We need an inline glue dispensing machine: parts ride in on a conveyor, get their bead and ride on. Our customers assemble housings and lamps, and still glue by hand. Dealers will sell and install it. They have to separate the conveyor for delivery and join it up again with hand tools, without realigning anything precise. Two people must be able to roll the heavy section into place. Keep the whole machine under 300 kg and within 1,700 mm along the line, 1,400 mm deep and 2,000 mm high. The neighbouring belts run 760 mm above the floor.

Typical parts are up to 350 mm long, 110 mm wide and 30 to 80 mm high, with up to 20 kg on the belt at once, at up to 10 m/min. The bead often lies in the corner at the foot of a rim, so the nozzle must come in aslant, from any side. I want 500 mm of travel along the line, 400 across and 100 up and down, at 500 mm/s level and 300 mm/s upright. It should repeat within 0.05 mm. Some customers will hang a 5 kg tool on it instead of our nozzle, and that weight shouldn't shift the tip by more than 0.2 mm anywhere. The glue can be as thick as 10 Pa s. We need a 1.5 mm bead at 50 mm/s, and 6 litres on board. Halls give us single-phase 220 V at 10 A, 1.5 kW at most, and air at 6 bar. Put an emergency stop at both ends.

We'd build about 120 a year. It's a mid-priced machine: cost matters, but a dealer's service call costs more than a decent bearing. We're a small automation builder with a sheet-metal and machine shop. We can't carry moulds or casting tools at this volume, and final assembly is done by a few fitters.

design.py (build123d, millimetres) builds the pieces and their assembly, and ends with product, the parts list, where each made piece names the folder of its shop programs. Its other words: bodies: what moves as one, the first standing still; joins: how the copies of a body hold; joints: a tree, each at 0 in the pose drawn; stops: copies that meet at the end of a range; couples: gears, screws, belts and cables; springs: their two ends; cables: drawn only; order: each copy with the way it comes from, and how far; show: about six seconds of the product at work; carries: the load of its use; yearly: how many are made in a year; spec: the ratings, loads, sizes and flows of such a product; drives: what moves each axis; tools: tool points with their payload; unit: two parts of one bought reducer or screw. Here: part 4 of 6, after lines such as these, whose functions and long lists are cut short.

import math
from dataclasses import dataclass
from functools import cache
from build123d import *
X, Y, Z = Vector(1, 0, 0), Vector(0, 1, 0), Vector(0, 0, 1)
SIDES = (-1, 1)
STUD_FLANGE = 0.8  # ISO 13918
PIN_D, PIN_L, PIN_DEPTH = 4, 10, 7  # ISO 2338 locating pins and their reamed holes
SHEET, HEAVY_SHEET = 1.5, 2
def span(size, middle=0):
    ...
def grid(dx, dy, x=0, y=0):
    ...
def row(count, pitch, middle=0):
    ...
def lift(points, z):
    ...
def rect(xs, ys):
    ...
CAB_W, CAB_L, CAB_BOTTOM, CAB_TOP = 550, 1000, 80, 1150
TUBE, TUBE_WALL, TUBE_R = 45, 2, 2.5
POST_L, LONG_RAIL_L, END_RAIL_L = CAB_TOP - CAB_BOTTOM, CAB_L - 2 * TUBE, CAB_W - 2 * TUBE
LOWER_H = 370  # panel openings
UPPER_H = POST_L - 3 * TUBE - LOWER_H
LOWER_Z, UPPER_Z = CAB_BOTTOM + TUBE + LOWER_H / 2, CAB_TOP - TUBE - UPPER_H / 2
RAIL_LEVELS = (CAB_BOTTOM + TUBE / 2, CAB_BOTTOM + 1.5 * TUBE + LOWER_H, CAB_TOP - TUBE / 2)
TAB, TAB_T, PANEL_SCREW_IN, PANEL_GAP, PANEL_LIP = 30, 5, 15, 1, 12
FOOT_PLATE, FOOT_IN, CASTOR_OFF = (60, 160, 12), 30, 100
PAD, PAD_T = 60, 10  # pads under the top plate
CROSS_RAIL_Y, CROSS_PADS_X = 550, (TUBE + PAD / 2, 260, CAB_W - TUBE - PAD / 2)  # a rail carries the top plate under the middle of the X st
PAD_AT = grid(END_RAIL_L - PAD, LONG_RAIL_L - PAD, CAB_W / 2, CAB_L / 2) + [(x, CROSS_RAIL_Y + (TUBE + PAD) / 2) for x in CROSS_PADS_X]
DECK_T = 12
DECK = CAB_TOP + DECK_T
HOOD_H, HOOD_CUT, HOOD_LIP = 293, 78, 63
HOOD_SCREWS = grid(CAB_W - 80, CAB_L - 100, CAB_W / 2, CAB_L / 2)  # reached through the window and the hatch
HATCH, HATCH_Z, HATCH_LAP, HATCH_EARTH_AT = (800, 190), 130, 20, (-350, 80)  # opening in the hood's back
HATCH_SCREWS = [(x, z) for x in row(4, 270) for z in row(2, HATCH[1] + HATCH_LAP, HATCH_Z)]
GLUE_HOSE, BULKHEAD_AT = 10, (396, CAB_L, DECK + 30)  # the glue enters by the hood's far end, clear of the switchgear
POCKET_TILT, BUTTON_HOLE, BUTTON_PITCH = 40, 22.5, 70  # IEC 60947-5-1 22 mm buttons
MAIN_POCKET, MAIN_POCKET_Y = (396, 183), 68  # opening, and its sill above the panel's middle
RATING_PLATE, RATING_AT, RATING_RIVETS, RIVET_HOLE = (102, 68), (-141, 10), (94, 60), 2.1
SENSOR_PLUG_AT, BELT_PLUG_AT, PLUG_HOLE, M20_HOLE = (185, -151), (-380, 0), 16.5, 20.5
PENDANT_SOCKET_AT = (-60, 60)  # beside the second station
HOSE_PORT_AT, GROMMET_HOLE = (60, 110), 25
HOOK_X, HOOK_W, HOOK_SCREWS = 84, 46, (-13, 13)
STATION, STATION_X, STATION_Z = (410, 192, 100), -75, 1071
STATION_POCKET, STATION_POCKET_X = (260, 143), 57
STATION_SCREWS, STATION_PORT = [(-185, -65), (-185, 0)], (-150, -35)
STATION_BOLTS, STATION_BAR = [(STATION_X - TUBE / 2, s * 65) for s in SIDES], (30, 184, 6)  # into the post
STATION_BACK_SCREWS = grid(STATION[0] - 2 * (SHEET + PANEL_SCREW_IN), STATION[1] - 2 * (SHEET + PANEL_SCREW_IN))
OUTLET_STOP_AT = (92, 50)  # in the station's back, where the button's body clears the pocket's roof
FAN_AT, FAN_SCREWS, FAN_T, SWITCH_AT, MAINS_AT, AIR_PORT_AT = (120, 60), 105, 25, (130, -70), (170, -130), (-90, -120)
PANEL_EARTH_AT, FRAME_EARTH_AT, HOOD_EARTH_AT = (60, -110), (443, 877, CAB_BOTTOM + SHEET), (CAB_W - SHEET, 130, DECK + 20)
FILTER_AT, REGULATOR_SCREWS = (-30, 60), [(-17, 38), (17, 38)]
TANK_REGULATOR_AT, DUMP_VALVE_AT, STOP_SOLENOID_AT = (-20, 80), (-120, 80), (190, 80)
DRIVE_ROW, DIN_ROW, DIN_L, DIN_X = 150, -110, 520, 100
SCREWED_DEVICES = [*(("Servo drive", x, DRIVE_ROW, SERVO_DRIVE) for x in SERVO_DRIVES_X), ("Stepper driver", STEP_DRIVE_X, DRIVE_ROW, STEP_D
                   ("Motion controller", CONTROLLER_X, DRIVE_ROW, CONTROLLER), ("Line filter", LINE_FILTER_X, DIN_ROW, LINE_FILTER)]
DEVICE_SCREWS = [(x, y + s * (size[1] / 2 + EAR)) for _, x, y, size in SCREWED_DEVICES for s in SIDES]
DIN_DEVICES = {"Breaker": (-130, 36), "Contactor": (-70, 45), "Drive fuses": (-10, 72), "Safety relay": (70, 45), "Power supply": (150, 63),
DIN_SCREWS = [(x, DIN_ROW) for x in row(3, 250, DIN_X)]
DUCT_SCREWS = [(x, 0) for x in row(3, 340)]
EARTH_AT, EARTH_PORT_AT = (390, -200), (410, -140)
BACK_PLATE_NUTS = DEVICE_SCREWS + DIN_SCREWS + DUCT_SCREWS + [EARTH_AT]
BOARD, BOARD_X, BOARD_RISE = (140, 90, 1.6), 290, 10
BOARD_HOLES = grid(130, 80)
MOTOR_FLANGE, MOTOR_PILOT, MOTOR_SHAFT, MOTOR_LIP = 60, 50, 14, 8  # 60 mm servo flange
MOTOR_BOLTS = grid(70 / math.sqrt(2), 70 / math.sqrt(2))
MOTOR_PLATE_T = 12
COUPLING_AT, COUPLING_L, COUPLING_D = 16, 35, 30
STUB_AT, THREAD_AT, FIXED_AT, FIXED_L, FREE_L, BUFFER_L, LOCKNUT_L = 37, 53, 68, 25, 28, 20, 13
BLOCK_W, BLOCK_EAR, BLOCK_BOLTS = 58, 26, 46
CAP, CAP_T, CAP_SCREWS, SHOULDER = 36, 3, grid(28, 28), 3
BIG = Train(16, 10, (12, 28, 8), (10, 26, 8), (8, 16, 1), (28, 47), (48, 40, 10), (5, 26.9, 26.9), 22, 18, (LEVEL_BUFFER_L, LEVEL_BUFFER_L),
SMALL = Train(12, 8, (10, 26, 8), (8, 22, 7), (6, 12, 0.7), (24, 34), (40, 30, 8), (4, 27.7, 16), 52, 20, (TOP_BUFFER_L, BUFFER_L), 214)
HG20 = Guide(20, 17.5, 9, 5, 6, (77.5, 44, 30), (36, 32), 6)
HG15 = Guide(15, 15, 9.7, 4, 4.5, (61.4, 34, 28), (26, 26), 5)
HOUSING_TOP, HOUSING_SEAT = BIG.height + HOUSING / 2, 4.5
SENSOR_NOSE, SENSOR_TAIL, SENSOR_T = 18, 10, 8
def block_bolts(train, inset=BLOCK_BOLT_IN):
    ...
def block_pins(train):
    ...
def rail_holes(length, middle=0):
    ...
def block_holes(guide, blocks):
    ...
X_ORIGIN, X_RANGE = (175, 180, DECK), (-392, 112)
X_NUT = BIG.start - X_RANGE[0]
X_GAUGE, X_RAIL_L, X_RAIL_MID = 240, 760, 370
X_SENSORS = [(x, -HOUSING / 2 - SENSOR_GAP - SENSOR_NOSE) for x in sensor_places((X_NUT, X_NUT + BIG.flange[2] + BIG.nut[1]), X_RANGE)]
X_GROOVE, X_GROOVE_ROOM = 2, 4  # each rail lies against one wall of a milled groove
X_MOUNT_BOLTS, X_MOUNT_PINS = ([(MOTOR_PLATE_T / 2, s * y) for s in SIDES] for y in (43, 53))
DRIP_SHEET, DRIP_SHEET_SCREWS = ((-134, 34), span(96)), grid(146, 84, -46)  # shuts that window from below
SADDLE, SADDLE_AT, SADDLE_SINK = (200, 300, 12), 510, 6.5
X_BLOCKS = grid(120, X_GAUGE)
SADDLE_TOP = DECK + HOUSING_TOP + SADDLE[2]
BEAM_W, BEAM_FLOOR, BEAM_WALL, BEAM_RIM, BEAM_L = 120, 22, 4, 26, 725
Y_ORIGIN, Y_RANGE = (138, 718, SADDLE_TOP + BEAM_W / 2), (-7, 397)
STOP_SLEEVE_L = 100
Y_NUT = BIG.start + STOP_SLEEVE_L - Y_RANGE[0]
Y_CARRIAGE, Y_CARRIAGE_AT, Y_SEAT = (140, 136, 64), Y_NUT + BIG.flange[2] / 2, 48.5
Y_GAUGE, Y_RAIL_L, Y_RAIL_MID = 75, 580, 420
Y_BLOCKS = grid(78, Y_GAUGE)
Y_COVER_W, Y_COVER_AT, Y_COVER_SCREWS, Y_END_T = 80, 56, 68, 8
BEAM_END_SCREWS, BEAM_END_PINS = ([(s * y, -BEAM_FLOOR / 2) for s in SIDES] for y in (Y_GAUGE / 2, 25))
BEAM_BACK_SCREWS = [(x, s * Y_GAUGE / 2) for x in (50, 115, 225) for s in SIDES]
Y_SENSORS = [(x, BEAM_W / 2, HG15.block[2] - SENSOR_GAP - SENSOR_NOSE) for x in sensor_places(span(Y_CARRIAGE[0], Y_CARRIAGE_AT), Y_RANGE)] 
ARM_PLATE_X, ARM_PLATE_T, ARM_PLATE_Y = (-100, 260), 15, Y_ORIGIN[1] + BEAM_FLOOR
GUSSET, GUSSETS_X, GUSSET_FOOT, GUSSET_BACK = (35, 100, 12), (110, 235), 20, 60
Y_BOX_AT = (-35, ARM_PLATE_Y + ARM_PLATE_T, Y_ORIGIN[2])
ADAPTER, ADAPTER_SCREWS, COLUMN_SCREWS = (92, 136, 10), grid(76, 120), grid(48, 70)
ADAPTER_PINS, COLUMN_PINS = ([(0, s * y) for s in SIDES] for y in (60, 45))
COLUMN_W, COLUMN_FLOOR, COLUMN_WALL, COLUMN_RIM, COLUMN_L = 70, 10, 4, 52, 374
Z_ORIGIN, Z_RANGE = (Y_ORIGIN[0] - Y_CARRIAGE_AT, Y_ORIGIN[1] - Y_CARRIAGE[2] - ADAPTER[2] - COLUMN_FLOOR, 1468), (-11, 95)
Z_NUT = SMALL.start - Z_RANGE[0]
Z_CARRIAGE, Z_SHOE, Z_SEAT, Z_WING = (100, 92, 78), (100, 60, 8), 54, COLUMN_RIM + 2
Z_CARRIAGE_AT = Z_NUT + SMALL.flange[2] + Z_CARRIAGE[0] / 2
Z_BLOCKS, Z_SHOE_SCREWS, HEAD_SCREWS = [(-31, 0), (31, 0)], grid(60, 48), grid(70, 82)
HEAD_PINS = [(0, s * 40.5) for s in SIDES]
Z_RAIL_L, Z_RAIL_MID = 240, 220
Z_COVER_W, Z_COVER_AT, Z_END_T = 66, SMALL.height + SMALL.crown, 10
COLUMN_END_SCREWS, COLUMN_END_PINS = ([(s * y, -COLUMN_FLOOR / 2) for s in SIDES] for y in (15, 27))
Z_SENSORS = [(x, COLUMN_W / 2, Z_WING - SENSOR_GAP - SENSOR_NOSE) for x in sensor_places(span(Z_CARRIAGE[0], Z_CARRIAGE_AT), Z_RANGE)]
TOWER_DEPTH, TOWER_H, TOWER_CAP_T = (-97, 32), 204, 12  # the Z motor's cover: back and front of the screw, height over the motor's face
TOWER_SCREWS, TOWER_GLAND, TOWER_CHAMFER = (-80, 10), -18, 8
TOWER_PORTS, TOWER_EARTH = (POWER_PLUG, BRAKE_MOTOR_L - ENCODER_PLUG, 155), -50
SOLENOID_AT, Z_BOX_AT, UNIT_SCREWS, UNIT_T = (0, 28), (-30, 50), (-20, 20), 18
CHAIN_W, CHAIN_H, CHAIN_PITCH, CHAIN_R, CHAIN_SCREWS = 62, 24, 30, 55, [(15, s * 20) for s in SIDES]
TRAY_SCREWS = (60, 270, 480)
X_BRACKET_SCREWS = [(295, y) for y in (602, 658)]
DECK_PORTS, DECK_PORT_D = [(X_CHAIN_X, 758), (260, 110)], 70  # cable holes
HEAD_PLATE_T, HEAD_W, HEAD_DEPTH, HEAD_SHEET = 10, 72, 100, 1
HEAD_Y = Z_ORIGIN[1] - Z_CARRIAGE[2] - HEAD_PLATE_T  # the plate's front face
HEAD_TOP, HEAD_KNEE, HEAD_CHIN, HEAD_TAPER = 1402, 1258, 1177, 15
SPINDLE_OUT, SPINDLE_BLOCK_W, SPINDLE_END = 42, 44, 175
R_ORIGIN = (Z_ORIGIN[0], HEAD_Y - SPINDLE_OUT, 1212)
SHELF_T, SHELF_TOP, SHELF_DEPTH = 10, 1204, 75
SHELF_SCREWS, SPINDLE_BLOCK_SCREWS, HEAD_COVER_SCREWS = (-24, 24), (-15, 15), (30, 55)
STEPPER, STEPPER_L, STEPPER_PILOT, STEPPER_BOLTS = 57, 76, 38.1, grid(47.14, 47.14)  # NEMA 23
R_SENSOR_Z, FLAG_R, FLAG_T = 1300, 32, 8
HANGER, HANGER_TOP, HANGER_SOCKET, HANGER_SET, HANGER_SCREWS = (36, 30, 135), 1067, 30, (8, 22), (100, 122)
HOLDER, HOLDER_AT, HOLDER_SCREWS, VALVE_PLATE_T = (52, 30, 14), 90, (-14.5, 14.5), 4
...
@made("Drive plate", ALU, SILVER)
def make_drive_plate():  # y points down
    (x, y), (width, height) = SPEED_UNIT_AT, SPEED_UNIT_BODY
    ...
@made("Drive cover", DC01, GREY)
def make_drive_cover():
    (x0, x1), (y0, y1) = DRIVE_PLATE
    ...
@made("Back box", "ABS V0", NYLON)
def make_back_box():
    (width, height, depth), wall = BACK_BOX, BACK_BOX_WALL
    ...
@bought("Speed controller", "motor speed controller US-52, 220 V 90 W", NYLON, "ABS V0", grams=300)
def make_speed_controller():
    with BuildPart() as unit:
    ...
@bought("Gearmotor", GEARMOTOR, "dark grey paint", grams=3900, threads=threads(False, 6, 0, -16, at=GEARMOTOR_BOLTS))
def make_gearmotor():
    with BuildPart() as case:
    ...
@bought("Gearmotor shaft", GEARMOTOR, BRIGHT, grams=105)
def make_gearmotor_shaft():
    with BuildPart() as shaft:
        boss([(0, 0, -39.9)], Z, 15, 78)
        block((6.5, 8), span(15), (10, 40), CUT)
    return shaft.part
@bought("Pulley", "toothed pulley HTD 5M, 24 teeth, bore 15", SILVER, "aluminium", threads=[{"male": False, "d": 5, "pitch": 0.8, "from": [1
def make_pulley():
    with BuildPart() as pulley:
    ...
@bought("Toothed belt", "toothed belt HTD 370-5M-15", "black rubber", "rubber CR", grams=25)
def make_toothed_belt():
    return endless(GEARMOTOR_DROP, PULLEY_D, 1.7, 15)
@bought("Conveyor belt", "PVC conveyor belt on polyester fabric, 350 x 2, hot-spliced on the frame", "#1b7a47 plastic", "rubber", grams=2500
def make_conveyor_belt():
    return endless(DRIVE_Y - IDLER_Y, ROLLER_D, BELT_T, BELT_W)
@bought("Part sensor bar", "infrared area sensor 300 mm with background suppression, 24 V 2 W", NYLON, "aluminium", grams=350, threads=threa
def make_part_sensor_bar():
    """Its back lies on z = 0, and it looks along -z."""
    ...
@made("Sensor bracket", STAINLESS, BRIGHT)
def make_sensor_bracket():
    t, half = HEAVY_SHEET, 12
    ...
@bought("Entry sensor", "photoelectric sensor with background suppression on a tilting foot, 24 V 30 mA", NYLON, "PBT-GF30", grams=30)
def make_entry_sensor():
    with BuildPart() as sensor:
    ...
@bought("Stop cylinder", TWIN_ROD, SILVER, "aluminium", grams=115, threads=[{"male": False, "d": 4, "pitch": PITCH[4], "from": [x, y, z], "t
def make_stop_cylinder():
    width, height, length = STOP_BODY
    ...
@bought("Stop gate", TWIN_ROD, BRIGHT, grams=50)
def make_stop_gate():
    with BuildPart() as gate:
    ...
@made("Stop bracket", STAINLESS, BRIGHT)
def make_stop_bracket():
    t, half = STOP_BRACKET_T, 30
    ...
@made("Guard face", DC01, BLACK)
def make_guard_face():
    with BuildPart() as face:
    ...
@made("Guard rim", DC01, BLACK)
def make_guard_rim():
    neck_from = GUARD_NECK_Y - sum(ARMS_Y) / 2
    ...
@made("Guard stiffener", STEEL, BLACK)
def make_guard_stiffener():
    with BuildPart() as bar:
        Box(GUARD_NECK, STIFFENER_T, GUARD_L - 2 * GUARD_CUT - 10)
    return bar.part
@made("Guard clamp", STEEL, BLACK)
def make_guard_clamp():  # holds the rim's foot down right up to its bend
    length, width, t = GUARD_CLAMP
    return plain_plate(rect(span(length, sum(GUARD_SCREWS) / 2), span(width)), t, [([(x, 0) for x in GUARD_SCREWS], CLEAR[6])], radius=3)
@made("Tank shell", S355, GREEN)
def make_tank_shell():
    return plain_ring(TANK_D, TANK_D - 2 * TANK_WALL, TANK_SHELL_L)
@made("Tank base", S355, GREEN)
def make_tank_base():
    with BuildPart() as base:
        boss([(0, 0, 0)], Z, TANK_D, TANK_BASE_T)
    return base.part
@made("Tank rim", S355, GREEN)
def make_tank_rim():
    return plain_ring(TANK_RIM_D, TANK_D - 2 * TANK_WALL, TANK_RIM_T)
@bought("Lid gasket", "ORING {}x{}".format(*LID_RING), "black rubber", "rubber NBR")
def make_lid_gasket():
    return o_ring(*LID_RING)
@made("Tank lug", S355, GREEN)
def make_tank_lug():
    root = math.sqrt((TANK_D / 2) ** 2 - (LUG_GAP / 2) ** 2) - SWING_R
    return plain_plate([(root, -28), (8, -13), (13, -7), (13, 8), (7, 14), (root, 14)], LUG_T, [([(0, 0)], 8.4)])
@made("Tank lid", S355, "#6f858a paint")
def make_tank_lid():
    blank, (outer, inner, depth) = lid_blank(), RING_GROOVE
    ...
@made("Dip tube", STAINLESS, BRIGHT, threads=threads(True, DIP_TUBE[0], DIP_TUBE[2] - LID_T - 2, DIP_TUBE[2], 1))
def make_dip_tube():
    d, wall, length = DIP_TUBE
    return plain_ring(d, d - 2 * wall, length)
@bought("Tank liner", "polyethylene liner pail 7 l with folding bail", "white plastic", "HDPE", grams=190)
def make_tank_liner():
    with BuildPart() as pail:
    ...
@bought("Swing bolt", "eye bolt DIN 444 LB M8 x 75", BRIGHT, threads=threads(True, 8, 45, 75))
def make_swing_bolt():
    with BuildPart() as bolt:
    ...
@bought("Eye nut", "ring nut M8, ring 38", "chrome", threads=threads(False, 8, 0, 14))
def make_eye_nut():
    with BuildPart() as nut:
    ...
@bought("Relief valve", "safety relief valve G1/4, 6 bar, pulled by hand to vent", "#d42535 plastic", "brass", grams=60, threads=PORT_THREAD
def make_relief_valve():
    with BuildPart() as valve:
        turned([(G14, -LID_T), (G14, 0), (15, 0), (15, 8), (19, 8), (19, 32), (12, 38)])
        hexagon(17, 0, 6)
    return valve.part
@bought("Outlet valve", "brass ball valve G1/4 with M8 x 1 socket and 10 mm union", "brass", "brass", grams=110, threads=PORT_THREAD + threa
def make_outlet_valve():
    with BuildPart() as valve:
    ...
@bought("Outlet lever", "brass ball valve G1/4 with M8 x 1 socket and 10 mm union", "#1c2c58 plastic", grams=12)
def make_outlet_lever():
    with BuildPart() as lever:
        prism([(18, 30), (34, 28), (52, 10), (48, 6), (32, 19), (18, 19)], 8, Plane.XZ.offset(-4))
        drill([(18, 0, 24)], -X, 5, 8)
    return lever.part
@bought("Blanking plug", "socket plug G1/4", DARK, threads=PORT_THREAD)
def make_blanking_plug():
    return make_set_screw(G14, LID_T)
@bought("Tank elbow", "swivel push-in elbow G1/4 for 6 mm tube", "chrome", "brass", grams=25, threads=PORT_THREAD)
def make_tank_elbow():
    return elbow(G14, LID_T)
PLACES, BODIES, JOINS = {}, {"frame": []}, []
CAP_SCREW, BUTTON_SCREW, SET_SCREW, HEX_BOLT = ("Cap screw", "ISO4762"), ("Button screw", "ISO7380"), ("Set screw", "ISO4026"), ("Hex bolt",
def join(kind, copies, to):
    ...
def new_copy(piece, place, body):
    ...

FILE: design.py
class Stage:
    """A run of assembly steps, given in a frame of its own for one body."""

    def __init__(self, frame=Location(), body="frame", steps=None):
        self.frame, self.body, self.steps = frame, body, [] if steps is None else steps

    def on(self, place=Location(), body=None):
        return Stage(self.frame * place, body or self.body, self.steps)

    def step(self, copies, way, travel, **more):
        if way is not None:
            direction = (world(self.frame, way) - self.frame.position).normalized()
            more.update({"from": [round(c, 6) for c in direction], "travel": travel})
        self.steps.append({"put": copies, **more})
        return copies

    def many(self, piece, places, way=Z, travel=60, **more):
        return self.step([new_copy(piece, self.frame * place, self.body) for place in places], way, travel, **more)

    def put(self, piece, place=Location(), way=Z, travel=60, **more):
        return self.many(piece, [place], way if self.steps else None, travel, **more)[0]

    def unit(self, parts, way=Z, travel=60, **more):
        """The parts of one bought unit, each as (piece, place, body)."""
        return self.step([new_copy(piece, self.frame * place, body or self.body) for piece, place, body in parts], way if self.steps else None, travel, **more)

    def group(self, name, way=Z, travel=100, **more):
        """What is built aside and then comes in as one."""
        aside = Stage(self.frame, self.body)
        first = not self.steps
        self.steps.append({"group": name, "steps": aside.steps})
        self.step([f"@{name}"], None if first else way, travel, **more)
        return aside

    def screws(self, kind, d, length, points, face=Z, travel=None, out=()):
        """out: the further moves, in the product's frame, by which they leave a closed room."""
        piece = f"{kind[0]} M{d}x{length}"
        PIECES[piece] = {"bought": f"{kind[1]} M{d}x{length}", "finish": BRIGHT}
        places, travel = [at(p, face) for p in points], travel or length + 2
        if out:
            return self.many(piece, places, None, path=[list(world(self.frame, face * travel) - self.frame.position), *map(list, out)])
        return self.many(piece, places, face, travel)

    def clinch(self, d, points, face, sheet, travel=20):
        join("press", self.many(f"Clinch nut M{d}", [at(p, face) for p in points], face, travel), sheet)

    def pins(self, points, face, piece, sunk=PIN_L / 2, kinds=("Locating pin", "Diamond pin")):
        """Pairs of a round and a diamond pin, whose lands stand square to the line between the two."""
        pairs = [(Vector(a), Vector(b)) for a, b in zip(points[::2], points[1::2])]
        for i, kind in enumerate(kinds):
            join("press", self.many(kind, [at(pair[i] - face * sunk, face, pair[1] - pair[0]) for pair in pairs], face, 20), piece)

    def rivet_nuts(self, d, points, face, tube):
        join("crimp", self.many(f"Rivet nut M{d}", [at(p, face) for p in points], face, 20), tube)

    def earth_stud(self, place, sheet):  # masked from the powder
        s = self.on(place)
        join("weld", s.put("Weld stud"), sheet)
        s.put("Earth lug", Pos(0, 0, STUD_FLANGE))
        s.put("Nut M4", Pos(0, 0, STUD_FLANGE + 1))

    def earth_screw(self, place):  # the anodising is masked under the lug
        s = self.on(place)
        s.put("Earth lug", travel=20)
        s.screws(BUTTON_SCREW, 4, 8, [(0, 0, 1)])

    def bearing(self, number, z, way, outer=None, inner=None):
        return self.unit([(f"Bearing {number} outer", Pos(0, 0, z), outer), (f"Bearing {number} inner", Pos(0, 0, z), inner)], way, 60)

    def through_panel(self, piece, nut, point):
        """A part that passes a panel from outside, with its nut behind."""
        self.put(piece, at((*point, 0), -Z), -Z)
        self.put(nut, Pos(*point, SHEET))

    def grommet(self, place, sheet):
        join("snap", self.on(place).put("Grommet", way=-Z, travel=10), sheet)


def panel_frame(x, y, z, inward):
    return at((x, y, z), inward, Z.cross(inward))


OPENINGS = {  # panel's frame, width, height
    "control": (panel_frame(CAB_W / 2, 0, UPPER_Z, Y), END_RAIL_L, UPPER_H), "end": (panel_frame(CAB_W / 2, 0, LOWER_Z, Y), END_RAIL_L, LOWER_H),
    "far": (panel_frame(CAB_W / 2, CAB_L, UPPER_Z, -Y), END_RAIL_L, UPPER_H), "service": (panel_frame(CAB_W / 2, CAB_L, LOWER_Z, -Y), END_RAIL_L, LOWER_H),
    "upper front": (panel_frame(0, CAB_L / 2, UPPER_Z, X), LONG_RAIL_L, UPPER_H), "front": (panel_frame(0, CAB_L / 2, LOWER_Z, X), LONG_RAIL_L, LOWER_H),
    "upper rear": (panel_frame(CAB_W, CAB_L / 2, UPPER_Z, -X), LONG_RAIL_L, UPPER_H), "rear": (panel_frame(CAB_W, CAB_L / 2, LOWER_Z, -X), LONG_RAIL_L, LOWER_H),
}
ELECTRICS = OPENINGS["upper front"][0] * Pos(0, 0, TUBE)
STATION_FRAME = panel_frame(STATION_X, CAB_L, STATION_Z, Y)


def pocket_frame(x, sill):
    tilt = math.radians(POCKET_TILT)
    return at((x, sill, SHEET), (0, math.sin(tilt), -math.cos(tilt)), -X) * Pos(0, 0, -SHEET)


MAIN_DESK, STATION_DESK = pocket_frame(0, MAIN_POCKET_Y), pocket_frame(STATION_POCKET_X, -STATION_POCKET[1] / 2)


def weld_frame(s):
    corners = grid(CAB_W - TUBE, CAB_L - TUBE, CAB_W / 2, CAB_L / 2)
    kinds = ("Tie post", "Station post", "Frame post", "Frame post")
    posts = s.step([new_copy(piece, Pos(x, y, CAB_BOTTOM), s.body) for piece, (x, y) in zip(kinds, corners)], None, 0)

    def post_near(point):
        return min(zip(posts, corners), key=lambda pair: math.dist(pair[1], tuple(point)[:2]))[0]

    def rails(piece, start, along, length, inward, levels):
        copies = s.many(piece, [at((*start, z), along, inward) for z in levels], -inward)
        for end in (Vector(start), Vector(start) + along * length):
            join("weld", copies, post_near(end))
        return copies

    def to_posts(piece, places, way):
        for copy, place in zip(s.many(piece, places, way), places):
            join("weld", copy, post_near(place.position))

    front = rails("Long rail", (TUBE / 2, TUBE), Y, LONG_RAIL_L, X, RAIL_LEVELS)
    rear = rails("Long rail", (CAB_W - TUBE / 2, TUBE), Y, LONG_RAIL_L, -X, RAIL_LEVELS)
    rails("End rail", (TUBE, TUBE / 2), X, END_RAIL_L, Y, RAIL_LEVELS[:2])
    rails("Hook rail", (TUBE, TUBE / 2), X, END_RAIL_L, Y, RAIL_LEVELS[2:])
    rails("End rail", (TUBE, CAB_L - TUBE / 2), X, END_RAIL_L, -Y, RAIL_LEVELS)
    floor = s.put("Floor sheet", Pos(CAB_W / 2, CAB_L / 2, CAB_BOTTOM), -Z)
    join("weld", [front[0], rear[0]], floor)
    s.earth_stud(Pos(*FRAME_EARTH_AT), floor)
    cross = s.put("End rail", at((TUBE, CROSS_RAIL_Y, RAIL_LEVELS[2]), X, -Y))
    join("weld", [front[2], rear[2]], cross)
    pads = s.many("Deck pad", [Pos(x, y, CAB_TOP - PAD_T) for x, y in PAD_AT])
    join("weld", pads[:2], front[2])
    join("weld", pads[2:4], rear[2])
    join("weld", pads[4:], cross)
    back_plate = (OPENINGS["upper front"], TUBE - HEAVY_SHEET - TAB_T)
    for (frame, width, height), depth in [back_plate, *((opening, SHEET) for opening in OPENINGS.values())]:
        places = [frame * Pos(x, y, depth) * Rot(0, 0, 90 * i) for i, (x, y) in enumerate(rect(span(width), span(height)))]
        to_posts("Panel tab", places, -Plane(frame).z_dir)
    under = CAB_BOTTOM - FOOT_PLATE[2]
    feet = [Pos(x, y, under) * Rot(0, 0, 180 * (y > FOOT_IN)) for x, y in grid(CAB_W - 2 * FOOT_IN, CAB_L - 2 * FOOT_IN, CAB_W / 2, CAB_L / 2)]
    to_posts("Foot plate", feet, -Z)
    s.many("Thin nut M16", [place * Pos(0, 0, -8) for place in feet], -Z)
    for place in feet:
        ground, swivel = place * Pos(0, 0, -under), at(world(place, (0, CASTOR_OFF)), Z, -X)
        s.unit([("Cabinet foot", ground, None), ("Foot pad", ground, None)], -Z)
        s.unit([("Castor fork", swivel, None), ("Castor wheel", swivel * at(CASTOR_AXLE, Y), None)], -Z, 80)


def fit_electrics(main):
    s = main.group("electrics", None, path=[[80, 0, 0], [0, -CAB_L, 0]]).on(ELECTRICS)
    plate = s.put("Back plate", Pos(0, 0, -HEAVY_SHEET))
    board = s.on(Pos(BOARD_X, DRIVE_ROW, BOARD_RISE - HEAVY_SHEET))
    join("press", board.many("Standoff", [Pos(x, y, -BOARD_RISE) for x, y in BOARD_HOLES], -Z), plate)
    s.clinch(4, lift(BACK_PLATE_NUTS, -HEAVY_SHEET), -Z, plate)
    s.grommet(Pos(*EARTH_PORT_AT, -(HEAVY_SHEET + SHEET) / 2), plate)
    s.put("Wiring duct")
    s.screws(BUTTON_SCREW, 4, 8, lift(DUCT_SCREWS, 2))
    rail = s.put("DIN rail", Pos(DIN_X, DIN_ROW))
    s.screws(BUTTON_SCREW, 4, 6, lift(DIN_SCREWS, 1))
    for name, (x, _) in DIN_DEVICES.items():
        join("clamp", s.put(name, Pos(x, DIN_ROW), X, 600), rail)
    for name, x, y, _ in SCREWED_DEVICES:
        s.put(name, Pos(x, y), travel=170)
    s.screws(BUTTON_SCREW, 4, 8, lift(DEVICE_SCREWS, 3))
    s.put("Earth lug", Pos(*EARTH_AT))
    s.screws(BUTTON_SCREW, 4, 6, lift([EARTH_AT], 1))
    board.put("Interface board")
    board.screws(BUTTON_SCREW, 3, 6, lift(BOARD_HOLES, BOARD[2]))
    main.on(ELECTRICS).screws(BUTTON_SCREW, 5, 8, lift(panel_screws(LONG_RAIL_L, UPPER_H), 0), travel=250)


def fit_guides(s, piece, guide, length, middle, blocks, slide, shift, screw=16):
    """Rails with their blocks, which are rolled on by shift to reach the screws under them."""
    for y in sorted({y for _, y in blocks}):
        along = [x for x, side in blocks if side == y]
        runners = s.unit([(piece, Pos(middle, y), None), *((f"Guide block {guide.width}", Pos(x, y), slide) for x in along)])[1:]
        for covered in (False, True):
            holes = [x for x in rail_holes(length, middle) if any(abs(x - a) < guide.block[0] / 2 + 5 for a in along) == covered]
            s.screws(CAP_SCREW, guide.screw, screw, [(x, y, guide.seat) for x in holes])
        s.steps[-1]["aside"] = {runner: list(Plane(s.frame).x_dir * shift) for runner in runners}


def fit_bearing_pair(s, train, number, turning):
    """Two bearings and their cap, in the block that the stage's z = 0 faces."""
    for z in (train.fixed[2], 0):
        s.bearing(number, z, -Z, inner=turning)
    s.put(f"Bearing cap {train.size}", Pos(0, 0, -CAP_T), -Z)
    s.screws(CAP_SCREW, 3, 10, lift(CAP_SCREWS, -CAP_T), -Z)


def screw_axis(train):
    return at((0, 0, train.height), X, Y)


def fit_screw(base, bed, axis, train, numbers, nut_at, housing, sleeve=0, buffer="Buffer 16"):
    """A ball screw with nut, blocks and coupling. Returns the copies that drive and stop the axis."""
    n, turning, slide = train.size, f"{axis} screw", f"{axis} slide"
    base.pins(block_pins(train), Z, bed)
    s = base.group(f"{axis} screw set").on(screw_axis(train))
    screw, nut = s.unit([(f"Ball screw {n}", Pos(), turning), (f"Ball nut {n}", Pos(0, 0, nut_at), slide)])
    carrier = s.on(body=slide).put(*housing, Z, train.far)
    s.on(body=slide).screws(CAP_SCREW, train.bolts[0], 2 * train.flange[2], lift(grid(*train.bolts[1:]), nut_at), -Z)
    fixed = s.group(f"{axis} fixed end", -Z, 200).on(Pos(0, 0, FIXED_AT))
    holder = fixed.put(f"Fixed block {n}")
    fit_bearing_pair(fixed, train, numbers[0], turning)
    if sleeve:
        join("press", holder, holder := fixed.put("Stop sleeve", Pos(0, 0, FIXED_L)))
    near = fixed.put(buffer, Pos(0, 0, FIXED_L + sleeve))
    join("glue", near, holder)
    s.on(body=turning).put(f"Locknut {n}", Pos(0, 0, FIXED_AT - LOCKNUT_L), -Z)
    hub = s.on(body=turning).put(f"Coupling {n}", Pos(0, 0, COUPLING_AT), -Z)
    join("clamp", hub, screw)
    free = s.group(f"{axis} free end").on(Pos(0, 0, train.far))
    holder = free.put(f"Free block {n}")
    free.bearing(numbers[1], FREE_L - train.free[2], Z, inner=turning)
    far = free.put(f"Buffer {n}", Pos(0, 0, -train.buffers[1]), -Z)
    join("glue", far, holder)
    join("snap", s.on(body=turning).put(f"Clip {n}", Pos(0, 0, train.far + FREE_L + 0.03), -X, 30), screw)
    s.put(f"Bearing cap {n}", Pos(0, 0, train.far + FREE_L))
    s.screws(CAP_SCREW, 3, 10, lift(CAP_SCREWS, train.far + FREE_L + CAP_T))
    base.screws(CAP_SCREW, 5, 35, lift(block_bolts(train), BLOCK_EAR))
    return {"screw": screw, "nut": nut, "carrier": carrier, "near": near, "far": far, "coupling": hub}


def fit_servo(s, axis, kind, turn, drive):
    drive["motor"] = s.unit([(f"{kind} motor", Rot(0, 0, turn), None), (f"{kind} rotor", Pos(), f"{axis} screw")], -Z, 40)
    join("clamp", drive["coupling"], drive["motor"][1])
    s.screws(CAP_SCREW, 5, 16, lift(MOTOR_BOLTS, -MOTOR_LIP), -Z)


def fit_chain(s, axis):
    """The tray, and the chain's fixed end on it."""
    s.put(f"{axis} chain tray")
    s.screws(BUTTON_SCREW, 4, 8, [(x, 0, HEAVY_SHEET) for x in TRAY_SCREWS])
    s.put(f"{axis} chain", Pos(0, 0, HEAVY_SHEET))
    s.screws(BUTTON_SCREW, 3, 10, lift(CHAIN_SCREWS, HEAVY_SHEET + 3))


def fit_chain_bracket(s, axis, place, end_place, way):
    aside = s.group(f"{axis} chain bracket", way, 60)
    bracket = aside.put(f"{axis} chain bracket", place)
    aside.on(end_place).clinch(3, lift(CHAIN_SCREWS, -HEAVY_SHEET), -Z, bracket)


def fit_chain_end(s):
    s.put("Chain end")
    s.screws(BUTTON_SCREW, 3, 8, lift(CHAIN_SCREWS, 3))


def build_x_axis(main):
    top = main.group("top plate")
    deck = top.put("Top plate", Pos(0, 0, CAB_TOP))
    under = top.on(X_FRAME * Pos(0, 0, -DECK_T - SHEET))
    under.put("Drip sheet", way=-Z)
    under.screws(BUTTON_SCREW, 3, 8, lift(DRIP_SHEET_SCREWS, 0), -Z)
    join("snap", main.many("Port bushing", [Pos(x, y, CAB_TOP) for x, y in DECK_PORTS]), deck)
    main.screws(BUTTON_SCREW, 8, 20, lift(PAD_AT, DECK - 5))
    s = main.on(X_FRAME)
    fit_guides(s.on(Pos(0, 0, -X_GROOVE)), "X rail", HG20, X_RAIL_L, X_RAIL_MID, [(SADDLE_AT + x, y) for x, y in X_BLOCKS], "X slide", X_RANGE[0], 18)
    fit_sensors(s, lift(X_SENSORS, 0), Z, Y)
    drive = fit_screw(s, deck, "X", BIG, ("7001", "6000"), X_NUT, ("Nut housing", Pos(0, 0, X_NUT + BIG.flange[2])))
    motor = s.group("X motor", None, path=[[0, -16, 0], [0, 0, 80]]).on(screw_axis(BIG))
    motor.put("X motor mount")
    fit_servo(motor, "X", "Servo", 90, drive)
    join("press", s.many("Pull dowel", [Pos(x, y, -PIN_L / 2) for x, y in X_MOUNT_PINS]), deck)
    s.screws(CAP_SCREW, 5, 35, lift(X_MOUNT_BOLTS, BLOCK_EAR))
    fit_chain(main.on(X_TRAY_PLACE), "X")

    slide = main.on(body="X slide")
    slide.on(X_FRAME).many("Saddle spacer", [Pos(SADDLE_AT, y, HG20.block[2] - X_GROOVE) for y in row(2, X_GAUGE)])
    aside = slide.group("saddle")
    saddle = aside.put("Saddle", SADDLE_PLACE)
    aside.pins(lift(ARM_DOWELS, SADDLE_TOP), Z, saddle, 8, ("Dowel", "Diamond dowel"))
    aside.put("Arm plate", ARM_PLATE_PLACE)
    aside.many("Gusset", [at((x - GUSSET[2] / 2, ARM_PLATE_Y + ARM_PLATE_T, SADDLE_TOP), X) for x in GUSSETS_X], Y)
    aside.screws(CAP_SCREW, 6, 20, lift(ARM_FOOT_SCREWS, SADDLE_TOP - SADDLE[2] + M6_SINK), -Z)
    aside.screws(CAP_SCREW, 6, 20, [(x, ARM_PLATE_Y + M6_SINK, SADDLE_TOP + GUSSET_BACK) for x in GUSSETS_X], -Y)
    slide.on(SADDLE_PLACE).many("Low head screw", [Pos(x, y, SADDLE[2] - SADDLE_SINK) for x, y in block_holes(HG20, X_BLOCKS)])
    slide.on(SADDLE_PLACE).screws(CAP_SCREW, 5, 12, lift(SADDLE_NUT_SCREWS, HOUSING_SEAT))
    fit_chain_bracket(slide, "X", X_BRACKET_PLACE, X_END_PLACE, Z)
    slide.screws(CAP_SCREW, 5, 12, lift(X_BRACKET_SCREWS, SADDLE_TOP + HEAVY_SHEET))
    fit_chain_end(slide.on(X_END_PLACE))
    return drive


def fit_unit(s, piece, length):
    s.put(piece, travel=25)
    s.screws(CAP_SCREW, 3, length, [(x, 0, UNIT_T) for x in UNIT_SCREWS])


def fit_sensors(s, points, face, nose, way=None, piece="Axis sensor"):
    s.many(piece, [at(p, face, nose) for p in points], way or face, 30)
    s.screws(CAP_SCREW, 3, 12, [Vector(p) + face * SENSOR_T for p in points], face)


def build_y_axis(main):
    arm = main.on(body="X slide")
    s = arm.on(Y_FRAME).group("Y module", Z, 200)
    beam = s.put("Y beam")
    fit_sensors(s, Y_SENSORS, Y, Z)
    fit_guides(s, "Y rail", HG15, Y_RAIL_L, Y_RAIL_MID, [(Y_CARRIAGE_AT + x, y) for x, y in Y_BLOCKS], "Y slide", Y_RANGE[1])
    drive = fit_screw(s, beam, "Y", BIG, ("7001", "6000"), Y_NUT, ("Nut housing", Pos(0, 0, Y_NUT + BIG.flange[2])), STOP_SLEEVE_L)
    carriage = s.on(Pos(Y_CARRIAGE_AT, 0), "Y slide")
    carriage.put("Y carriage")
    carriage.screws(CAP_SCREW, 4, 25, lift(block_holes(HG15, Y_BLOCKS), Y_SEAT))
    carriage.screws(CAP_SCREW, 5, 12, lift(Y_NUT_SCREWS, HOUSING_TOP + HOUSING_SEAT))
    ends, ribs, tip = s.on(screw_axis(BIG)), [(y, z - BIG.height) for y, z in BEAM_END_SCREWS], MOTOR_PLATE_T + BEAM_L
    s.pins([(MOTOR_PLATE_T, y, z) for y, z in BEAM_END_PINS], -X, beam)
    ends.put("Y motor plate", way=-Z)
    ends.screws(CAP_SCREW, 6, 25, lift(ribs, 0), -Z)
    fit_servo(ends, "Y", "Servo", 90, drive)
    ends.put("Y end plate", Pos(0, 0, tip))
    ends.screws(CAP_SCREW, 6, 20, lift(ribs, tip + Y_END_T))
    s.put("Y cover", Pos(0, 0, Y_COVER_AT))
    s.screws(BUTTON_SCREW, 3, 8, lift(Y_COVER_HOLES, Y_COVER_AT + HEAVY_SHEET))
    arm.on(Y_FRAME).screws(CAP_SCREW, 6, 25, lift(BEAM_BACK_SCREWS, -BEAM_FLOOR - ARM_PLATE_T), -Z)
    fit_chain(arm.on(Y_TRAY_PLACE), "Y")
    fit_unit(arm.on(at(Y_BOX_AT, Y)), "Sensor box", 25)
    return drive


Z_SCREW_Y = Z_ORIGIN[1] - SMALL.height


def tower_flank(side, depth=0, rise=0):
    """A point on the outside of the Z motor's cover; side -1 is the left flank."""
    return Vector(Z_ORIGIN[0] + side * (COLUMN_W / 2 + SHEET), Z_SCREW_Y - depth, Z_ORIGIN[2] + rise)


def build_z_axis(main):
    slide = main.on(body="Y slide")
    adapter = slide.on(Y_FRAME * Pos(Y_CARRIAGE_AT, 0, Y_CARRIAGE[2]))
    adapter.pins(lift(ADAPTER_PINS, 0), Z, "Y carriage-1")
    plate = adapter.put("Z adapter")
    adapter.screws(CAP_SCREW, 6, 16, lift(ADAPTER_SCREWS, ADAPTER[2] - M6_SINK))
    adapter.pins(lift(COLUMN_PINS, ADAPTER[2]), Z, plate)
    column = slide.group("Z column", -Y)
    bed = column.put("Z column", Z_FRAME)
    fit_sensors(column.on(Z_FRAME), Z_SENSORS, Y, Z)
    fit_chain_bracket(column, "Y", Y_BRACKET_PLACE, Y_END_PLACE, Y)
    column.on(Y_BRACKET_PLACE).screws(CAP_SCREW, 5, 12, lift(Y_BRACKET_SCREWS, HEAVY_SHEET))
    s = slide.on(Z_FRAME)
    s.screws(CAP_SCREW, 5, 20, lift(COLUMN_HOLES, 0))
    fit_chain_end(slide.on(Y_END_PLACE))
    fit_guides(s, "Z rail", HG15, Z_RAIL_L, Z_RAIL_MID, [(Z_CARRIAGE_AT + x, y) for x, y in Z_BLOCKS], "Z slide", Z_RANGE[1])
    carriage = s.on(Pos(Z_CARRIAGE_AT, 0), "Z slide")
    carriage.put("Z shoe", Pos(0, 0, HG15.block[2]))
    carriage.screws(CAP_SCREW, 4, 8, lift(block_holes(HG15, Z_BLOCKS), HG15.block[2] + Z_SHOE[2] - 4.5))
    drive = fit_screw(s, bed, "Z", SMALL, ("7000", "608"), Z_NUT, ("Z carriage", screw_axis(SMALL).inverse() * Pos(Z_CARRIAGE_AT, 0)), buffer="Top buffer")
    carriage.screws(CAP_SCREW, 5, 25, lift(Z_SHOE_SCREWS, Z_SEAT))
    ends, ribs, foot = s.on(screw_axis(SMALL)), [(y, z - SMALL.height) for y, z in COLUMN_END_SCREWS], MOTOR_PLATE_T + COLUMN_L
    s.pins([(MOTOR_PLATE_T, y, z) for y, z in COLUMN_END_PINS], -X, bed)
    ends.put("Z motor plate", way=-Z)
    ends.screws(CAP_SCREW, 5, 25, lift(ribs, 0), -Z)
    fit_servo(ends, "Z", "Brake servo", 180, drive)
    bond = slide.on(at(tower_flank(0, TOWER_EARTH), Z, -Y))
    bond.put("Earth lug")
    bond.screws(BUTTON_SCREW, 4, 6, [(0, 0, 1)])
    ends.put("Z end plate", Pos(0, 0, foot))
    ends.screws(BUTTON_SCREW, 5, 20, lift(ribs, foot + Z_END_T))
    s.put("Z cover", Pos(0, 0, Z_COVER_AT))
    s.screws(BUTTON_SCREW, 4, 8, lift(Z_COVER_HOLES, Z_COVER_AT + SHEET))
    back = slide.group("Z motor back", X + Y)
    sheet = back.put("Z motor back", at(tower_flank(1), -X, -Y))
    back.clinch(3, [tower_flank(1, Z_BOX_AT[0] + y, Z_BOX_AT[1]) - X * SHEET for y in UNIT_SCREWS], -X, sheet)
    for rise in TOWER_PORTS:
        back.grommet(at(tower_flank(0, TOWER_DEPTH[0] - SHEET, rise), -Y), sheet)
    ends.put("Z cap", Pos(0, 0, -TOWER_H), -Z)
    front = slide.group("Z motor cover", -X - Y, 60)
    sheet = front.put("Z motor cover", at(tower_flank(-1), X, Y))
    front.clinch(3, [tower_flank(-1, SOLENOID_AT[0] + y, SOLENOID_AT[1]) + X * SHEET for y in UNIT_SCREWS], X, sheet)
    for side in SIDES:
        slide.screws(BUTTON_SCREW, 3, 8, [tower_flank(side, y, z) for y in TOWER_SCREWS for z in TOWER_LEVELS], X * side)
    ends.put("Conduit gland", at((0, TOWER_GLAND, -TOWER_H), -Z), -Z)
    fit_unit(slide.on(at(tower_flank(-1, *SOLENOID_AT), -X, -Y)), "Solenoid valve", 22)
    fit_unit(slide.on(at(tower_flank(1, *Z_BOX_AT), X)), "Sensor box", 22)
    return drive


GLUE_ELBOW = VALVE_FRAME * at((-GLUE_FLAT, 0, GLUE_PORT), -X, Z) * Rot(0, 0, -45)
AIR_ELBOWS = [VALVE_FRAME * at((0, -AIR_FLAT, port), -Y, Z) * Rot(0, 0, swivel) for port, swivel in ((AIR_PORT, 40), (CLOSING_PORT, 10))]


def build_valve(s):
    hanger = s.on(Pos(R_ORIGIN[0], R_ORIGIN[1], HANGER_TOP))
    plate = s.put("Valve plate", VALVE_PLATE_PLACE)
    s.on(VALVE_PLATE_PLACE).pins(lift(VALVE_PLATE_PINS, 0), -Z, plate, VALVE_PLATE_T)
    hanger.put("Valve hanger", way=-Y)
    tilted = s.on(VALVE_FRAME)
    tilted.put("Valve holder", Pos(0, 0, HOLDER_AT), -Y)
    s.on(VALVE_PLATE_PLACE).screws(CAP_SCREW, 4, 12, lift(VALVE_PLATE_HOLES, VALVE_PLATE_T))
    valve = tilted.group("needle valve")
    body = valve.put("Valve body")
    for z in (SEALS_AT, SEALS_AT + CUP_L + SEAL_SPACER_L):  # cups and O-rings go in with silicone grease
        valve.put("Cup seal", Pos(0, 0, z))
        valve.put("Seal spacer", Pos(0, 0, z + CUP_L))
    valve.put("Body ring", Pos(0, 0, (CYLINDER_AT + BODY_RING_SEAT[1]) / 2))
    valve.put("Valve cylinder")
    plunger = valve.on(body="valve needle").group("valve plunger", travel=120)
    join("glue", plunger.put("Valve piston"), plunger.put("Valve rod", way=-Z))  # locks the thread and seals it against the air
    plunger.put("Piston ring", Pos(0, 0, PISTON_AT + PISTON_L / 2))
    valve.put("Valve spring", Pos(0, 0, PISTON_TOP))
    cap = valve.group("valve cap", travel=60)
    cap.put("Valve cap")
    cap.put("Cap ring", Pos(0, 0, VALVE_CAP_AT - 1), -Z)
    valve.put("Thread seal", Pos(0, 0, CAP_TOP))
    valve.put("Thin nut M5", Pos(0, 0, CAP_TOP + 1))
    valve.put("Lift screw", Pos(0, 0, PISTON_TOP + VALVE_LIFT + LIFT_SCREW_L))
    tilted.screws(SET_SCREW, 5, 6, [(0, -15.98, HOLDER_AT + HOLDER[2] / 2)], -Y)
    join("press", tilted.put("Dispensing needle", way=-Z), body)
    tilted.put("Needle nut", way=-Z)
    for place in (GLUE_ELBOW, *AIR_ELBOWS):
        s.on(place).put("Elbow fitting", travel=20)


def build_head(main):
    slide = main.on(body="Z slide")
    plate = at((R_ORIGIN[0], HEAD_Y + HEAD_PLATE_T, HEAD_MID), -Y)
    slide.on(plate).pins([(y, x, 0) for x, y in HEAD_PINS], Z, "Z carriage-1")
    s = slide.group("head", -Y)
    back = s.put("Head plate", plate)
    s.on(plate).pins(lift(HEAD_FRONT_PINS, HEAD_PLATE_T), Z, back)
    axis = s.on(Pos(R_ORIGIN[0], R_ORIGIN[1]))
    axis.put("Motor shelf", Pos(0, 0, SHELF_TOP - SHELF_T), -Y)
    unit = s.group("spindle", -Y).on(at(R_ORIGIN, -Z))
    unit.put("Spindle block", Pos(0, 0, FIXED_AT))
    fit_bearing_pair(unit.on(Pos(0, 0, FIXED_AT)), BIG, "7001", "R spindle")
    turning = unit.on(body="R spindle")
    spindle = turning.put("Spindle")
    turning.put("Locknut 16", Pos(0, 0, FIXED_AT - LOCKNUT_L), -Z)
    hub = s.on(at(R_ORIGIN, -Z), "R spindle").put("Spindle coupling", Pos(0, 0, COUPLING_AT), -Z, 250)
    motor = axis.unit([("Stepper motor", Pos(0, 0, SHELF_TOP), None), ("Stepper rotor", Pos(0, 0, SHELF_TOP), "R spindle")], travel=230)
    join("clamp", hub, spindle)
    join("clamp", hub, motor[1])
    axis.screws(CAP_SCREW, 4, 12, lift(STEPPER_BOLTS, SHELF_TOP + 5))
    flag = axis.on(Pos(0, 0, SHELF_TOP + STEPPER_L + 4), "R spindle")
    flag.put("Home flag")
    flag.screws(SET_SCREW, 4, 6, [(-9.5, 0, FLAG_T / 2)], -X)
    fit_sensors(axis, [(0, SPINDLE_OUT, R_SENSOR_Z)], -Y, -Z, Z, "Flag sensor")
    axis.put("Head cap", Pos(0, 0, HEAD_TOP - SHELF_T))
    s.on(plate).screws(BUTTON_SCREW, 5, 20, lift(HEAD_BACK_SCREWS, 0), -Z)
    axis.put("Conduit gland", Pos(0, 0, HEAD_TOP))
    slide.on(plate).screws(CAP_SCREW, 4, 20, [(y, x, HEAD_PLATE_T) for x, y in HEAD_SCREWS])
    cover = slide.group("head cover", -Y, 110).on(at((R_ORIGIN[0], HEAD_Y - HEAD_DEPTH - HEAD_SHEET, HEAD_KNEE), Y, -X))
    join("weld", cover.put("Head cover"), cover.put("Head flank", at((-HEAD_W / 2 - HEAD_SHEET, 0, 0), X), -X))
    for side in SIDES:
        points = [(R_ORIGIN[0] + side * (HEAD_W / 2 + HEAD_SHEET), HEAD_Y - y, z - SHELF_T / 2) for z in (HEAD_TOP, SHELF_TOP) for y in HEAD_COVER_SCREWS]
        slide.screws(BUTTON_SCREW, 3, 6, points, X * side)
    nozzle = main.on(body="R spindle")
    build_valve(nozzle.group("valve on its hanger", -Z))
    nozzle.screws(SET_SCREW, 5, 12, [(R_ORIGIN[0] - 17, R_ORIGIN[1], HANGER_TOP - z) for z in HANGER_SET], -X)


HOOD_BACK_PLACE = at((CAB_W - SHEET, CAB_L / 2, DECK), X)
HOSE_CLIPS = [at((x, CAB_L, RAIL_LEVELS[1]), Y, Z) for x in (60, 300)] + [at((BULKHEAD_AT[0], CAB_L, z), Y) for z in (650, 950)]

def fit_hood(main):
    s = main.group("hood", travel=600)
    wrap = s.put("Hood wrap", at((SHEET, CAB_L / 2, DECK + HOOD_H), -Z, Y))
    join("weld", s.put("Hood front", at((0, CAB_L / 2, DECK), X), -X), wrap)
    back = s.put("Hood back", HOOD_BACK_PLACE, X)
    join("weld", back, wrap)
    s.earth_stud(at(HOOD_EARTH_AT, -X), back)
    s.on(HOOD_BACK_PLACE).clinch(4, lift(HATCH_SCREWS, 0), -Z, back)
    s.on(at(BULKHEAD_AT, -Y)).through_panel("Hose bulkhead", "Panel nut M20", (0, 0))
    for x, y in HOOD_SCREWS:
        main.screws(BUTTON_SCREW, 5, 12, [(x, y, DECK + SHEET)], travel=HATCH_Z, out=[Y * math.copysign(65, CAB_L / 2 - y), X * math.copysign(100, x - CAB_W / 2)])


def fit_hatch(main):
    s = main.on(HOOD_BACK_PLACE).group("hood hatch")
    sheet = s.put("Hood hatch", Pos(0, 0, SHEET))
    s.earth_stud(at((*HATCH_EARTH_AT, SHEET), -Z), sheet)
    main.on(HOOD_BACK_PLACE).screws(BUTTON_SCREW, 4, 8, lift(HATCH_SCREWS, 2 * SHEET))


def weld_pocket(s, name, size, sheet):
    aside = s.group(f"{name.lower()} pocket", Y - Z, 60)
    recess = aside.put(f"{name} pocket")
    aside.clinch(3, lift(fascia_screws(size), 0), -Z, recess)
    join("weld", recess, sheet)


def fit_desk(s, name, size, caps):
    """A pocket's red plate with its buttons."""
    desk = s.group(f"{name.lower()} plate", travel=150).on(Pos(0, 0, SHEET))
    desk.put(f"{name} plate")
    places = button_places(size, len(caps))
    desk.many("Legend plate", [Pos(x, y, SHEET) for x, y in places])
    for (x, y), cap in zip(places, caps):
        desk.unit([(piece, Pos(x, y, 2 * SHEET), None) for piece in ("Stop button" if cap == "Mushroom" else "Push button", cap)])
    desk.many("Button nut", [Pos(x, y, -4) for x, y in places], -Z)
    s.screws(BUTTON_SCREW, 3, 6, lift(fascia_screws(size), 2 * SHEET))


def close(main, opening, piece):
    """Screws a panel with its earth stud into its opening. Returns the stage on which it is fitted out first, and its copy."""
    frame, width, height = OPENINGS[opening]
    aside = main.on(frame).group(f"{opening} panel", -Z, 130)
    main.on(frame).screws(BUTTON_SCREW, 5, 8, lift(panel_screws(width, height), 0), -Z)
    sheet = aside.put(piece)
    aside.earth_stud(Pos(*PANEL_EARTH_AT, SHEET), sheet)
    return aside, sheet


def fit_regulator(s, piece, place, sheet):
    s.clinch(5, lift(regulator_screws(place), SHEET), Z, sheet)
    outside = s.on(at((*place, 0), -Z, -X))
    outside.put(piece)
    outside.screws(BUTTON_SCREW, 5, 8, lift(REGULATOR_SCREWS, 2))


def fit_panels(main):
    s, sheet = close(main, "far", "Far panel")
    s.grommet(Pos(*behind_station([STATION_PORT])[0]), sheet)
    s.through_panel("Pendant socket", "Button nut", PENDANT_SOCKET_AT)
    clips = main.many("Hose clip", HOSE_CLIPS, Y)
    join("glue", clips[:2], "End rail-4")
    join("glue", clips[2:], sheet)
    station = main.on(STATION_FRAME)
    station.rivet_nuts(6, lift(STATION_BOLTS, 0), Z, "Station post-1")
    s = station.group("second station")
    box = s.put("Station box")
    s.clinch(5, lift(STATION_SCREWS, SHEET), Z, box, 110)
    join("weld", s.put("Station bar", Pos(0, 0, SHEET), travel=110), box)
    weld_pocket(s.on(STATION_DESK), "Station", STATION_POCKET, box)
    corners = rect(span(STATION[0] - 2 * SHEET), span(STATION[1] - 2 * SHEET))
    join("weld", s.many("Station tab", [Pos(x, y, STATION[2] - TAB_T) * Rot(0, 0, 90 * i) for i, (x, y) in enumerate(corners)]), box)
    fit_desk(s.on(STATION_DESK), "Station", STATION_POCKET, ("Mushroom", "Green cap", "Green cap"))
    station.screws(CAP_SCREW, 6, 20, lift(STATION_BOLTS, SHEET + STATION_BAR[2]), travel=120)
    station.screws(BUTTON_SCREW, 5, 8, lift(STATION_SCREWS, -SHEET), -Z, 90)
    s = station.group("station back").on(Pos(0, 0, STATION[2]))  # carries the stop button that faces the outlet
    s.put("Station back")
    s.put("Legend plate", Pos(*OUTLET_STOP_AT, SHEET))
    s.unit([(piece, Pos(*OUTLET_STOP_AT, 2 * SHEET), None) for piece in ("Stop button", "Mushroom")])
    s.put("Button nut", Pos(*OUTLET_STOP_AT, -4), -Z)
    station.screws(BUTTON_SCREW, 5, 8, lift(STATION_BACK_SCREWS, STATION[2] + SHEET))

    s, sheet = close(main, "control", "Control panel")
    weld_pocket(s.on(MAIN_DESK), "Button", MAIN_POCKET, sheet)
    fit_desk(s.on(MAIN_DESK), "Button", MAIN_POCKET, ("Mushroom", "Green cap", "Green cap", "Red cap"))
    s.through_panel("Round plug", "Panel nut", SENSOR_PLUG_AT)
    s.put("Rating plate", Pos(*RATING_AT, -1), -Z)
    s.many("Plate rivet", [at((x, y, -1), -Z) for x, y in grid(*RATING_RIVETS, *RATING_AT)], -Z, 10)

    s, sheet = close(main, "service", "Service panel")
    fit_regulator(s, "Filter regulator", FILTER_AT, sheet)
    s.put("Fan", Pos(*FAN_AT, SHEET))
    s.put("Filter grille", Pos(*FAN_AT, -8), -Z)
    s.screws(CAP_SCREW, 4, 40, lift(grid(FAN_SCREWS, FAN_SCREWS, *FAN_AT), -8), -Z)
    s.many("Nut M4", [Pos(x, y, SHEET + FAN_T) for x, y in grid(FAN_SCREWS, FAN_SCREWS, *FAN_AT)])
    s.through_panel("Main switch", "Button nut", SWITCH_AT)
    s.through_panel("Mains gland", "Panel nut", MAINS_AT)
    s.grommet(Pos(*AIR_PORT_AT), sheet)

    s, sheet = close(main, "front", "Front panel")
    s.through_panel("Belt plug", "Panel nut M20", BELT_PLUG_AT)
    s.clinch(3, lift(AIR_VALVE_SCREWS, SHEET), Z, sheet)
    fit_regulator(s, "Tank regulator", TANK_REGULATOR_AT, sheet)
    fit_unit(s.on(DUMP_VALVE_PLACE), "Dump valve", 22)
    fit_unit(s.on(STOP_SOLENOID_PLACE), "Solenoid valve", 22)
    s.grommet(Pos(*HOSE_PORT_AT), sheet)
    for opening, piece in (("end", "End panel"), ("upper rear", "Upper panel"), ("rear", "Rear panel")):
        close(main, opening, piece)
    hook = main.on(at((HOOK_X, 0, RAIL_LEVELS[2]), -Y, -X))
    hook.rivet_nuts(4, [(x, 0, 0) for x in HOOK_SCREWS], Z, "Hook rail-1")
    hook.put("Pendant hook")
    hook.screws(BUTTON_SCREW, 4, 10, [(x, 0, SHEET) for x in HOOK_SCREWS])
    for y, post in zip(TIES_Y, ("Tie post-1", "Station post-1")):
        main.rivet_nuts(6, [(0, y, TIE_Z - TIE_DROP)], -X, post)


class Strut:
    """A slotted profile in its place; its nuts are slid in from the end before it is fitted."""

    def __init__(self, s, piece, start, along, way, across=None, length=700):
        self.along, self.place = along, at(start, along, across)
        self.aside = s.group(f"{piece.lower()} {len(PLACES.get(piece, [])) + 1}", way)
        self.copy = self.aside.put(piece, self.place)
        self.nuts = self.aside.step([], along, length)

    def nut(self, point, face, piece="Slot nut"):
        self.nuts.append(new_copy(piece, at(point, face, self.along), "frame"))

    def fasten(self, s, points, face, t, length=16, kind=CAP_SCREW):
        """Screws through something t thick into nuts under points."""
        for point in points:
            self.nut(point, face)
        s.screws(kind, 6, length, [Vector(p) + face * t for p in points], face, BRACKET)

    def caps(self, s, *ends):
        for z in ends:
            way = Z if z else -Z
            join("press", s.on(self.place).put("End cap", at((0, 0, z), way), way, 15), self.copy)


def brace(s, corner, first, first_face, second, second_face):
    """A corner bracket in the angle between a face of one strut and a face of another."""
    corner = Vector(corner)
    s.put("Corner bracket", at(corner, first_face, second_face), first_face + second_face, 30)
    first.fasten(s, [corner + second_face * BRACKET_HOLE], first_face, BRACKET_WALL)
    second.fasten(s, [corner + first_face * BRACKET_HOLE], second_face, BRACKET_WALL)


HALF = STRUT / 2
SIDES_X = row(2, BELT_GAUGE, BELT_X)
DRIVE_FRAME = at((BELT_X - CHEEK_IN, DRIVE_Y, SIDE_Z), -X, Y)
SPEED_UNIT_PLACE = at(world(DRIVE_FRAME, (SPEED_UNIT_AT[0], -SPEED_UNIT_AT[1], DRIVE_COVER_D)), -X, -Y)
BACK_BOX_PLACE = DRIVE_FRAME * Pos(SPEED_UNIT_AT[0], -SPEED_UNIT_AT[1], -BACK_BOX[2])
BEAM_EARTH_PLACE = at((SIDES_X[0], BEAM_EARTH_Y, SIDE_Z - STRUT), -Z, -X)


def build_stand(s):
    """Two trestles, their tie and the side beams. Returns the beams and the inner legs."""
    legs, low = {}, []
    for y in LEGS_Y:
        for x in SIDES_X:
            legs[x, y] = Strut(s, "Leg", (x, y, LEG_BOTTOM), Z, Z)
            legs[x, y].aside.put("Nut M10", Pos(x, y, LEG_BOTTOM - 8.4), -Z)
            legs[x, y].aside.put("Swivel foot", Pos(x, y), -Z)
        for z in CROSS_Z:
            cross = Strut(s, "Cross member", (SIDES_X[0] + HALF, y, z), X, -Y)
            for x, inward in zip(SIDES_X, (X, -X)):
                for up in (Z, -Z):
                    brace(s, Vector(x, y, z) + (inward + up) * HALF, cross, up, legs[x, y], inward)
            low += [cross] * (z == CROSS_Z[0])
    tie = Strut(s, "Stand tie", (BELT_X, LEGS_Y[0] + HALF, CROSS_Z[0]), Y, Z, length=TIE_L)
    for cross, y, inward in zip(low, LEGS_Y, (Y, -Y)):
        for side in (X, -X):
            brace(s, Vector(BELT_X, y, CROSS_Z[0]) + (inward + side) * HALF, cross, inward, tie, side)
    beams = []
    for x, inward in zip(SIDES_X, (X, -X)):
        beams.append(Strut(s, "Side beam", (x, SIDE_Y, SIDE_Z), Y, Z, inward, SIDE_L))
        for y in LEGS_Y:
            brace(s, (x, y - HALF, SIDE_Z - STRUT), beams[-1], -Z, legs[x, y], -Y)
    return beams, [legs[SIDES_X[1], y] for y in LEGS_Y]
